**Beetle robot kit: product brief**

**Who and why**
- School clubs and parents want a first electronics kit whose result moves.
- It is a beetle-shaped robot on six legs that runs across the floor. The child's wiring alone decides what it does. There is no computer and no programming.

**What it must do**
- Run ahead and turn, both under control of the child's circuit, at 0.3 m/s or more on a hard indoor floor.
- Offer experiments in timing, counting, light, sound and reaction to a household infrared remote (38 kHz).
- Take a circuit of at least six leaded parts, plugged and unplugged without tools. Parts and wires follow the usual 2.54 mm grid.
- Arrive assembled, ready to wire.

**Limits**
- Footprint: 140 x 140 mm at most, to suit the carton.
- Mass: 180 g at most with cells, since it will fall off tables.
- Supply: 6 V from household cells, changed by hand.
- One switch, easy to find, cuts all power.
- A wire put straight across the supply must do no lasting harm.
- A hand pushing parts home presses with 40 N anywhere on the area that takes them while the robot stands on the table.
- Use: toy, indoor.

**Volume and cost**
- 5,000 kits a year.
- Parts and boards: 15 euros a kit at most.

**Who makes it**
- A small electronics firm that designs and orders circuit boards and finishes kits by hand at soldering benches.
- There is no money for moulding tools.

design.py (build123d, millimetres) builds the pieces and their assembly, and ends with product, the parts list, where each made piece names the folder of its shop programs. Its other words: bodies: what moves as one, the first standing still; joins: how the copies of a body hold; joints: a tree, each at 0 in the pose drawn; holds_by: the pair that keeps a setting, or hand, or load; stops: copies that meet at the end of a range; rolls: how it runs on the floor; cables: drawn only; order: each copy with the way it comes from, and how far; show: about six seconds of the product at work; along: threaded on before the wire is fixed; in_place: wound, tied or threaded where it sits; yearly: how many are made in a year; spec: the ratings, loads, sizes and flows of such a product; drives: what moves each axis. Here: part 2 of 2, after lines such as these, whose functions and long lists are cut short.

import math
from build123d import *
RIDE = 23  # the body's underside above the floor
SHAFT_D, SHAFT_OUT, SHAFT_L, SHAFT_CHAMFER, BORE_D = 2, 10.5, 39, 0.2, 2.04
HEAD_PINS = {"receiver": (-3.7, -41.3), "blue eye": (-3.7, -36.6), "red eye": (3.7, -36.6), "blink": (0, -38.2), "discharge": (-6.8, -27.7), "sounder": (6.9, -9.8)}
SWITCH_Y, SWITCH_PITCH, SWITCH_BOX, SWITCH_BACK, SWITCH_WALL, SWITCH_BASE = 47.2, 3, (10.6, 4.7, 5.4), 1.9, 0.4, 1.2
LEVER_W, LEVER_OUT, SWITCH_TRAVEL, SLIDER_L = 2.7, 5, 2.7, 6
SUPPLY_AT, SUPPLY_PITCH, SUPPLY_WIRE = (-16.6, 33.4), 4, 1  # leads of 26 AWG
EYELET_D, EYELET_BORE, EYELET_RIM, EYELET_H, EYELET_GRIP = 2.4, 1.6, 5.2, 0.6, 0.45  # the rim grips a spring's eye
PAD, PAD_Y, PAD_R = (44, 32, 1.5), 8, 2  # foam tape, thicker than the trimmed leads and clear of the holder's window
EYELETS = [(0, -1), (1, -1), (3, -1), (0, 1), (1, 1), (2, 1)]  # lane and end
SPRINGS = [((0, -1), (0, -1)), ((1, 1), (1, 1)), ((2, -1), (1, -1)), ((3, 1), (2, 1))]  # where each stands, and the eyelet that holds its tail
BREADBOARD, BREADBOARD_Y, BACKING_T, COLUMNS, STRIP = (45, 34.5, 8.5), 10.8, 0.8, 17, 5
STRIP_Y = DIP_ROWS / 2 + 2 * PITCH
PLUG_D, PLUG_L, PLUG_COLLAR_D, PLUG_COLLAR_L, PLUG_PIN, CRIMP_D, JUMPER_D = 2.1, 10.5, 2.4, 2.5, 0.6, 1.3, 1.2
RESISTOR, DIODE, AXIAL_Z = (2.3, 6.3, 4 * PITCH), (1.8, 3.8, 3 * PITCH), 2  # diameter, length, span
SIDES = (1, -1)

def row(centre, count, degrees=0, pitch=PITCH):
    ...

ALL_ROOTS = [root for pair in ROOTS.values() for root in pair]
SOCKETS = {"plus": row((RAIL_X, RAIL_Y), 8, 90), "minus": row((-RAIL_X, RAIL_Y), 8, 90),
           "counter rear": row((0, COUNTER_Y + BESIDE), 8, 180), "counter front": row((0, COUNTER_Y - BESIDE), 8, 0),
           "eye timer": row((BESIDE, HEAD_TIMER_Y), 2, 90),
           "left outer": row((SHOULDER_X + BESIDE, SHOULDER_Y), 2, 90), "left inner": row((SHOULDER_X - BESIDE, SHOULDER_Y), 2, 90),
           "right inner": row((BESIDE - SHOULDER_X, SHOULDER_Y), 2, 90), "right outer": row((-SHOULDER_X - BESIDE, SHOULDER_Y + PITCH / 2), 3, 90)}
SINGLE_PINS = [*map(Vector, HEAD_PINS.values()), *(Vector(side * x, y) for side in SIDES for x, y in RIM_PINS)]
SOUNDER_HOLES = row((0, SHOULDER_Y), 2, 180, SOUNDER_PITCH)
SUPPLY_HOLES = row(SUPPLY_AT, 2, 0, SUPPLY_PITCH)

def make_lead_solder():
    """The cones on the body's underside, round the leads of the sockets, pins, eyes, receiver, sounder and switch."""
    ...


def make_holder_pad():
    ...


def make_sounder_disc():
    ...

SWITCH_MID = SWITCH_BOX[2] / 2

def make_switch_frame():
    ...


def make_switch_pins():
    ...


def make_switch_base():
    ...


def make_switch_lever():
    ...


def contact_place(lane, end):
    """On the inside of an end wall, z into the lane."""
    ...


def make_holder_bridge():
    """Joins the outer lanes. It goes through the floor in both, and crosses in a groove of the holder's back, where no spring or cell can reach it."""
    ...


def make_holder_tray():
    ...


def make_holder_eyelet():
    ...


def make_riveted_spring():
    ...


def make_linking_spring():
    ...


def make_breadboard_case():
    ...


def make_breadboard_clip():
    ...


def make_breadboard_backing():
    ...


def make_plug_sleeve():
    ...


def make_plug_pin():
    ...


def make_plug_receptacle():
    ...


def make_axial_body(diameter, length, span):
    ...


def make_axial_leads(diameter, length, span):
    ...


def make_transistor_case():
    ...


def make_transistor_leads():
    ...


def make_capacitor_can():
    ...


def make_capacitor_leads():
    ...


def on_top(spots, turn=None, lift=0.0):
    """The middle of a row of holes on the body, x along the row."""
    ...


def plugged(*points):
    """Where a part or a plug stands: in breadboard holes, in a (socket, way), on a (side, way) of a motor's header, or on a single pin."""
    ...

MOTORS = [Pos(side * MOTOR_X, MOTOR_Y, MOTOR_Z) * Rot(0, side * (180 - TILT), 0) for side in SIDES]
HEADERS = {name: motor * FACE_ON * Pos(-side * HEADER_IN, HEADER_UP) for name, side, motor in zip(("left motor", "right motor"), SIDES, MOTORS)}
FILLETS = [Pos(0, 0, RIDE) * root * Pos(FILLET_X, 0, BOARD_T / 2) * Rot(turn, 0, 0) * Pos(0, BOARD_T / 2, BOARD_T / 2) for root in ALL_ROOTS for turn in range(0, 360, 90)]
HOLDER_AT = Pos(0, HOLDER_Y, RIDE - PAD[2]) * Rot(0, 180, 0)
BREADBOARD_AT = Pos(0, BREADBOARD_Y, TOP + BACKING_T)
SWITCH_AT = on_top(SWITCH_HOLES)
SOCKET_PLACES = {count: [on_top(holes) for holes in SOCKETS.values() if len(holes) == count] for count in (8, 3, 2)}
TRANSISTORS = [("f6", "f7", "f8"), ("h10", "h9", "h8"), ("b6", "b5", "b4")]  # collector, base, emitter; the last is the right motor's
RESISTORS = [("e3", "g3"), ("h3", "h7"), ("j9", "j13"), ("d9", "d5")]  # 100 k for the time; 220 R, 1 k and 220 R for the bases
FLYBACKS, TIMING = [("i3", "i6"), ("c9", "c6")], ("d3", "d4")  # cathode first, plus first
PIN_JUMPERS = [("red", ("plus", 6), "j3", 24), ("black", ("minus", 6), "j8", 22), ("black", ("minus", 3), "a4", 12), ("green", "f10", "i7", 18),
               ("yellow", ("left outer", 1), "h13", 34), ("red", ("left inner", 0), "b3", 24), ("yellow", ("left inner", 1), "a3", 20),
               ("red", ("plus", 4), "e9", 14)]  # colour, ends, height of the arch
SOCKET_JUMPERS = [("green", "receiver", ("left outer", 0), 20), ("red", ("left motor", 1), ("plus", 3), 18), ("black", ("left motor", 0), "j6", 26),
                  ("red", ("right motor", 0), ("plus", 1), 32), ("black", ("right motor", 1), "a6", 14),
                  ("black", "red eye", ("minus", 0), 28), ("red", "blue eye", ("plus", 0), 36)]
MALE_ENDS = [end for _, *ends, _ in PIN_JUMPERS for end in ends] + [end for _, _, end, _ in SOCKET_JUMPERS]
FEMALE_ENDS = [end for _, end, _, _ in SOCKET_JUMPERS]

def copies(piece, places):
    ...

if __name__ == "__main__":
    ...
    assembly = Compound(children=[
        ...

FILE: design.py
        on_top(SOUNDER_HOLES) * make_sounder_disc(),  # Sounder disc-1
        SWITCH_AT * make_switch_frame(),  # Switch frame-1
        SWITCH_AT * make_switch_base(),  # Switch base-1
        SWITCH_AT * make_switch_pins(),  # Switch pins-1
        SWITCH_AT * Pos(SWITCH_TRAVEL / 2, 0) * make_switch_lever(),  # Switch lever-1
        Pos(0, 0, RIDE) * make_lead_solder(),  # Solder joints-1
        Pos(0, PAD_Y, RIDE - PAD[2]) * make_holder_pad(),  # Holder pad-1
        HOLDER_AT * make_holder_tray(),  # Battery holder-1
        HOLDER_AT * make_holder_bridge(),  # Holder bridge-1
        *copies(make_holder_eyelet(), [HOLDER_AT * contact_place(*spot) for spot in EYELETS]),  # Holder eyelet
        *copies(make_riveted_spring(), [HOLDER_AT * contact_place(*spot) for spot, _ in SPRINGS[:2]]),  # Riveted spring
        *copies(make_linking_spring(), [HOLDER_AT * contact_place(*spot) for spot, _ in SPRINGS[2:]]),  # Linking spring
        BREADBOARD_AT * make_breadboard_case(),  # Breadboard-1
        BREADBOARD_AT * make_breadboard_backing(),  # Breadboard backing-1
        *copies(make_breadboard_clip(), [BREADBOARD_AT * Pos(spot) for side in SIDES for spot in row((0, -side * STRIP_Y), COLUMNS, 180)]),  # Breadboard clip
        *copies(make_transistor_case(), [plugged(*holes) for holes in TRANSISTORS]),  # Transistor
        *copies(make_transistor_leads(), [plugged(*holes) for holes in TRANSISTORS]),  # Transistor leads
        *copies(make_axial_body(*RESISTOR), [plugged(*holes) for holes in RESISTORS]),  # Resistor
        *copies(make_axial_leads(*RESISTOR), [plugged(*holes) for holes in RESISTORS]),  # Resistor leads
        *copies(make_axial_body(*DIODE), [plugged(*holes) for holes in FLYBACKS]),  # Flyback diode
        *copies(make_axial_leads(*DIODE), [plugged(*holes) for holes in FLYBACKS]),  # Diode leads
        plugged(*TIMING) * make_capacitor_can(),  # Timing capacitor-1
        plugged(*TIMING) * make_capacitor_leads(),  # Capacitor leads-1
        *copies(make_plug_sleeve(), map(plugged, MALE_ENDS)),  # Male plug
        *copies(make_plug_pin(), map(plugged, MALE_ENDS)),  # Plug pin
        *copies(make_plug_sleeve(), map(plugged, FEMALE_ENDS)),  # Female plug
        *copies(make_plug_receptacle(), map(plugged, FEMALE_ENDS)),  # Plug receptacle
    ])


def unit(name, parts):
    """The parts of something that is sold as one: material, finish, grams, and whether it springs or is formed after fitting."""
    return {part: {"bought": name, "material": material, "finish": finish, "grams": grams, **dict.fromkeys(words, True)}
            for part, (material, finish, grams, *words) in parts.items()}


def named(piece, *numbers):
    return [f"{piece}-{n}" for n in numbers]


def each(count, *pieces):
    return [f"{piece}-{n + 1}" for piece in pieces for n in range(count)]


def spot(place, x=0.0, y=0.0, z=0.0):
    return [round(v, 2) for v in (place * Pos(x, y, z)).position]


def way(place, sign=1):
    return [round(sign * v, 4) for v in place.z_axis.direction]


def stator(n):
    return [f"{piece}-{n}" for piece in ("Motor can", "Motor end cap", "Motor bush", "Magnet keeper")] + named("Motor magnet", 2 * n - 1, 2 * n) + named("Motor brush", 2 * n - 1, 2 * n)


def rotor(n):
    return [f"{piece}-{n}" for piece in ("Motor shaft", "Rotor core", "Commutator hub", "Commutator", "Ring varistor", "Thrust washer", "Shaft collar")] + named("Rotor coil", 3 * n - 2, 3 * n - 1, 3 * n)


def contact(point):
    """The copy that a lead or a plug meets there."""
    if point in HEAD_PINS:
        return f"Single pin-{list(HEAD_PINS).index(point) + 1}"
    if isinstance(point, str):
        return f"Breadboard clip-{int(point[1:]) + 1 + COLUMNS * (point[0] >= 'f')}"
    if point[0] in HEADERS:
        return f"Motor header pins-{list(HEADERS).index(point[0]) + 1}"
    count = len(SOCKETS[point[0]])
    return f"{SOCKET_NAMES[count]} contacts-{[name for name, holes in SOCKETS.items() if len(holes) == count].index(point[0]) + 1}"


def jumper(colour, start, end, arch):
    start, end = plugged(start), plugged(end)
    a, b = (Vector(spot(place, z=PLUG_L)) for place in (start, end))
    crown = (a + b) / 2 + (0, 0, arch)
    return {"d": JUMPER_D, "finish": f"{colour} pvc", "through": [["frame", list(a), way(start)], ["frame", list(crown), list((b - a).normalized())], ["frame", list(b), way(end, -1)]]}


def battery_lead(colour, lane, hole, leaves, *between):
    """From the rim of a rear eyelet through the window in the holder's floor, over its rear wall, and up into the body."""
    eyelet = spot(HOLDER_AT * contact_place(lane, 1), x=(1 if lane else -1) * EYELET_RIM / 2, z=EYELET_GRIP + EYELET_H / 2)
    *points, enters = between
    return {"d": SUPPLY_WIRE, "finish": f"{colour} pvc",
            "through": [["frame", list(point), list(heading)] for point, heading in ((eyelet, leaves), *points, ((hole.X, hole.Y, RIDE), enters))]}


BATTERY_LEADS = [  # points and headings; the bends have a radius of about 3
    battery_lead("red", 0, SUPPLY_HOLES[0], (14, -3, 6), ((-13, 27.1, 18.7), (0, 0, 1)), ((-14.1, 27.8, 21.5), (-3, 2, 3)), ((-16.7, 30.1, 22.3), (-3, 4, -1)), (-3, 9, 7)),
    battery_lead("black", 1, SUPPLY_HOLES[1], (-5, 2, 19), ((-10.4, 27.2, 20.3), (-1, 0, 1)), ((-12, 27.7, 21.6), (-9, 5, 5)), ((-13.9, 29.6, 22.1), (-5, 8, -1)), (1, 8, 6))]
SHAFTS = ("left shaft", "right shaft")
LEGS = named("Corner leg", 1, 2) + named("Middle leg", 1, 2) + named("Corner leg", 3, 4)  # as in ALL_ROOTS
SOCKET_NAMES = {8: "Eight-way", 3: "Three-way", 2: "Two-way"}
SOLDERED = [*(f"{word} contacts-{n + 1}" for count, word in SOCKET_NAMES.items() for n in range(len(SOCKET_PLACES[count]))),
            *each(len(SINGLE_PINS), "Single pin"), *each(2, "Eye leads"), "Receiver leads-1", "Sounder disc-1", "Switch pins-1"]
PLUGGED_PARTS = {"Transistor leads": TRANSISTORS, "Resistor leads": RESISTORS, "Diode leads": FLYBACKS, "Capacitor leads": [TIMING]}
DOWNWARD = {"from": [0, 0, 1], "travel": 20}

product = {
    "name": "Beetle robot kit",
    "yearly": 5000,
    "pieces": {
        "Body board": {"folder": "body_board", "material": "FR4", "finish": "white mask"},
        "Corner leg": {"folder": "corner_leg", "material": "FR4", "finish": "white mask"},
        "Middle leg": {"folder": "middle_leg", "material": "FR4", "finish": "white mask"},
        "Holder pad": {"folder": "holder_pad", "material": "foam", "finish": "white foam"},
        **unit("solder wire Sn99.3Cu0.7, for one leg fillet", {"Solder fillet": ("tin", "tin", 0.1)}),
        **unit("solder wire Sn99.3Cu0.7, for one motor tab", {"Solder bead": ("tin", "tin", 0.014)}),
        **unit("solder wire Sn99.3Cu0.7, for the leads", {"Solder joints": ("tin", "tin", 0.35)}),
        # The shaft's length sets the ride height, and is ordered to 0.2 each way. The wires from coils to commutator are left out
        **unit(f"small brushed DC motor 130, 6 V, 9100 rpm, 0.5 A at stall, with ring varistor, shaft {SHAFT_D} x {SHAFT_L} standing {SHAFT_OUT} out of the can", {
            "Motor can": ("steel", "zinc steel", 5.5), "Motor end cap": ("PA6", "#e6e3cf plastic", 1.1), "Motor bush": ("sintered bronze", "brass", 0.25),
            "Motor magnet": ("ferrite", "dark grey ceramic", 2.7), "Magnet keeper": ("spring steel", "steel", 0.06, "flexible"),
            "Motor brush": ("phosphor bronze", "copper", 0.03, "flexible", "set"), "Motor shaft": ("steel", "steel", 0.95), "Rotor core": ("electrical steel M400-50A", "steel", 3.9),
            "Rotor coil": ("copper", "copper", 0.4), "Commutator hub": ("PBT-GF30", "brown plastic", 0.07), "Commutator": ("copper", "copper", 0.1),
            "Ring varistor": ("ceramic", "brown ceramic", 0.09), "Thrust washer": ("acetal (POM)", "white plastic", 0.01), "Shaft collar": ("brass C360", "brass", 0.07)}),
        **unit("cable tie 2.5 x 100, nylon, 80 N", {"Cable tie": ("pa66", "natural white nylon", 0.26, "flexible")}),
        **unit("pin header 1x2, 2.54 mm pitch, angled", {"Motor header bar": ("PBT-GF30", "black plastic", 0.04), "Motor header pins": ("brass C260", "gold", 0.1)}),
        **{piece: entry for count, word in SOCKET_NAMES.items() for piece, entry in unit(f"socket strip with {count} fork contacts, 2.54 mm pitch, 3 A", {
            f"{word} socket": ("PBT-GF30", "black plastic", 0.05 * count), f"{word} contacts": ("phosphor bronze", "tin", 0.016 * count, "flexible")}).items()},
        **unit("pin header 1x1, 2.54 mm pitch, straight", {"Pin bar": ("PBT-GF30", "black plastic", 0.02), "Single pin": ("brass C260", "tin", 0.04)}),
        **unit("LED 8 mm, milky lens, 20 mA (left red, right blue)", {"Eye LED": ("epoxy", "clear", 0.75), "Eye leads": ("steel", "tin", 0.1)}),
        **unit("infrared receiver 38 kHz, TSOP4138", {"Infrared receiver": ("epoxy", "black plastic", 0.25), "Receiver leads": ("steel", "tin", 0.02)}),
        **unit("piezo sounder 14 mm, 4 kHz, 1 to 20 V", {"Sounder": ("PBT-GF30", "black plastic", 0.6), "Sounder disc": ("brass C260", "brass", 0.2)}),
        **unit("slide switch SPDT, right angle, 3 mm pitch, 30 V 1 A", {
            "Switch frame": ("steel", "blackened steel", 0.6), "Switch base": ("phenolic laminate", "brown plastic", 0.07),
            "Switch pins": ("brass C260", "tin", 0.06), "Switch lever": ("acetal (POM)", "black plastic", 0.2)}),
        **unit("battery holder 4 x AAA, 52 x 48.6 x 12.5, leads, 6 V", {
            "Battery holder": ("ABS", "black plastic", 8.7), "Holder bridge": ("steel", "nickel", 0.09), "Holder eyelet": ("brass C260", "brass", 0.12),
            "Riveted spring": ("spring steel", "nickel", 0.14, "flexible"), "Linking spring": ("spring steel", "nickel", 0.14, "flexible")}),
        **unit("solderless breadboard, 170 holes, self-adhesive", {
            "Breadboard": ("ABS", "white plastic", 7.2), "Breadboard backing": ("foam", "white foam", 0.2), "Breadboard clip": ("phosphor bronze", "nickel", 0.2, "flexible")}),
        **unit("transistor BC337, NPN, 45 V 0.8 A, TO-92", {"Transistor": ("epoxy", "black plastic", 0.13), "Transistor leads": ("copper", "tin", 0.05)}),
        **unit("resistor 0.25 W (100 k, 220 R, 1 k)", {"Resistor": ("ceramic", "#d8bd8a paint", 0.08), "Resistor leads": ("copper", "tin", 0.03)}),
        **unit("diode 1N4148, 100 V", {"Flyback diode": ("glass", "#d2622a paint", 0.03), "Diode leads": ("copper", "tin", 0.03)}),
        **unit("electrolytic capacitor 10 uF 16 V, 4 x 7", {"Timing capacitor": ("aluminium", "black plastic", 0.15), "Capacitor leads": ("copper", "tin", 0.02)}),
        **unit("jumper wire's plug, male", {"Male plug": ("PVC", "black plastic", 0.035), "Plug pin": ("brass C260", "tin", 0.08)}),
        **unit("jumper wire's plug, female", {"Female plug": ("PVC", "black plastic", 0.035), "Plug receptacle": ("phosphor bronze", "tin", 0.06, "flexible")}),
    },
    "bodies": {"frame": ["Body board-1"], "left rotor": rotor(1), "right rotor": rotor(2), "lever": ["Switch lever-1"]},
    "joins": [
        *([leg, "Body board-1", "solder"] for leg in LEGS),  # only through the four fillets of each
        *([f"Solder fillet-{4 * k + n}", board, "solder"] for k, leg in enumerate(LEGS) for n in (1, 2, 3, 4) for board in (leg, "Body board-1")),
        *([part, "Body board-1", "solder"] for part in [*SOLDERED, "Solder joints-1"]),
        *([f"Motor header pins-{n}", f"Middle leg-{n}", "solder"] for n in (1, 2)),
        *([f"Cable tie-{n}", f"{piece}-{n}", "tie"] for n in (1, 2) for piece in ("Motor can", "Middle leg")),
        *([f"Solder bead-{n}", other, "solder"] for n in (1, 2, 3, 4) for other in (f"Motor brush-{n}", f"Middle leg-{(n + 1) // 2}")),
        *([f"{leads}-{n}", contact(hole), "clamp"] for leads, parts in PLUGGED_PARTS.items() for n, holes in enumerate(parts, 1) for hole in holes),
        *([f"{plug}-{n}", contact(end), "clamp"] for plug, ends in (("Plug pin", MALE_ENDS), ("Plug receptacle", FEMALE_ENDS)) for n, end in enumerate(ends, 1)),
        *([f"Single pin-{n + 1}", f"Pin bar-{n + 1}", "press"] for n in range(len(SINGLE_PINS))),
        *([f"Motor header pins-{n}", f"Motor header bar-{n}", "press"] for n in (1, 2)),
        *([eyelet, "Battery holder-1", "stake"] for eyelet in each(len(EYELETS), "Holder eyelet")),  # rolled over, as sold
        *([spring, f"Holder eyelet-{EYELETS.index(eyelet) + 1}", "stake"] for spring, (_, eyelet) in zip(each(2, "Riveted spring", "Linking spring"), SPRINGS)),
        ["Holder pad-1", "Body board-1", "glue"], ["Battery holder-1", "Holder pad-1", "glue"], ["Breadboard backing-1", "Body board-1", "glue"],  # self-adhesive foam tape
    ],
    "joints": [
        *({"name": name, "type": "hinge", "on": "frame", "moves": name.replace("shaft", "rotor"), "at": spot(motor), "axis": way(motor)} for name, motor in zip(SHAFTS, MOTORS)),
        {"name": "power", "type": "slide", "on": "frame", "moves": "lever", "at": spot(SWITCH_AT, y=SWITCH_BACK + SWITCH_BOX[1], z=SWITCH_MID), "axis": [-1, 0, 0],
         "range": [0, SWITCH_TRAVEL], "holds_by": ["Switch lever-1", "Switch frame-1"]},  # the switch's own detent holds it, inside
    ],
    "stops": [{"joint": "power", "at": at, "between": ["Switch lever-1", "Switch frame-1"]} for at in (0, SWITCH_TRAVEL)],
    "drives": [{"joint": name, "by": [f"Motor can-{n}", f"Motor shaft-{n}"], "rated": 0.001, "peak": 0.002, "speed": 27000} for n, name in enumerate(SHAFTS, 1)],
    "rolls": {"along": [0, -1, 0], "wheels": [[name, f"Motor shaft-{n}"] for n, name in enumerate(SHAFTS, 1)]},  # no wheels: the rims of the bare tips
    # Supply: four AAA cells (sold apart), 6 V, about 0.3 A running and 0.9 A with both motors stalled; red and black leads to the body,
    # then a 0.5 A resettable fuse, which trips at the switch's 1 A, against a short at the sockets, the tail switch, which cuts everything, and the plus and minus sockets.
    # Each motor, 0.5 A at stall: from the plus socket, and back through a BC337 (0.8 A) with a flyback diode. The second BC337 in the list stops the left one while its timer runs.
    # Receiver: 4.7 V from a Zener diode on the body; its output goes by a jumper to the left timer, which is held in reset while the receiver wakes.
    # Eyes: a jumper each, 8 and 6 mA.
    # Sounder, counter, rim lights and the other two timers serve other experiments, and have no jumpers in this one.
    "cables": [*BATTERY_LEADS, *(jumper(*ends) for ends in PIN_JUMPERS + SOCKET_JUMPERS)],  # each jumper is as long as its arch needs
    "order": [
        {"put": ["Body board-1"]},
        *({"put": named(f"{word} socket", n + 1) + named(f"{word} contacts", n + 1), **DOWNWARD} for count, word in SOCKET_NAMES.items() for n in range(len(SOCKET_PLACES[count]))),
        {"put": each(len(SINGLE_PINS), "Pin bar", "Single pin"), **DOWNWARD},
        {"put": ["Sounder-1", "Sounder disc-1"], **DOWNWARD},
        {"put": ["Infrared receiver-1", "Receiver leads-1"], **DOWNWARD},
        {"put": each(2, "Eye LED", "Eye leads"), **DOWNWARD},
        {"put": each(1, "Switch frame", "Switch base", "Switch pins", "Switch lever"), **DOWNWARD},
        {"put": ["Solder joints-1"], "in_place": "poured"},  # run with the iron
        *({"group": f"middle leg {n}", "steps": [
            {"put": [f"Middle leg-{n}"]},
            {"put": [f"Motor header bar-{n}", f"Motor header pins-{n}"], "from": [0, -1, 0], "travel": 15}]} for n in (1, 2)),
        *({"put": [leg.replace("Middle leg-", "@middle leg ")], "from": [round(v, 4) for v in root.x_axis.direction], "travel": 20} for leg, root in zip(LEGS, ALL_ROOTS)),
        {"put": each(len(FILLETS), "Solder fillet"), "in_place": "poured"},  # run with the iron, each leg held square with its lower jaw on the body
        *({"put": stator(n) + rotor(n), "path": [[0, 3, 0], [side * 20, 0, 0]]} for n, side in enumerate(SIDES, 1)),
        # Each tie is drawn tight with the tip pressed up, so that the block already bears in its window when the tabs are folded down and soldered
        {"put": each(2, "Cable tie"), "in_place": "tied"},
        {"put": each(4, "Solder bead"), "in_place": "poured"},  # run with the iron
        {"put": ["Holder pad-1"], "from": [0, 0, -1], "travel": 30},
        {"put": ["Battery holder-1", "Holder bridge-1", *each(len(EYELETS), "Holder eyelet"), *each(2, "Riveted spring", "Linking spring")], "from": [0, 0, -1], "travel": 30},
        {"put": ["Breadboard-1", "Breadboard backing-1", *each(2 * COLUMNS, "Breadboard clip")], **DOWNWARD},
        *({"put": [f"Resistor-{n}", f"Resistor leads-{n}"], **DOWNWARD} for n in (1, 2, 3, 4)),
        {"put": each(2, "Flyback diode", "Diode leads"), **DOWNWARD},
        {"put": each(3, "Transistor", "Transistor leads"), **DOWNWARD},
        {"put": ["Timing capacitor-1", "Capacitor leads-1"], **DOWNWARD},
        *({"put": [f"Female plug-{n}", f"Plug receptacle-{n}"], "from": way(plugged(end)), "travel": 10} for n, end in enumerate(FEMALE_ENDS, 1)),
        *({"put": [f"Male plug-{n + 1}", f"Plug pin-{n + 1}"], **DOWNWARD} for n in range(len(MALE_ENDS))),
    ],
    "show": [{"move": {"power": SWITCH_TRAVEL}, "seconds": 0.8}, {"light": True, "seconds": 0.4}, {"move": {"roll": 120}, "seconds": 4, "steady": True},
             {"move": {"power": 0}, "seconds": 0.6}, {"light": False, "seconds": 0.2}],
    "spec": {"size": [127, 120, None], "grams": 103, "volts": 6, "use": "toy, indoor",  # the mass is an estimate, without cells (46 g)
             "loads": [{"on": "Breadboard-1", "newtons": 40, "way": [0, 0, -1]}]},  # a hand that pushes parts home
}
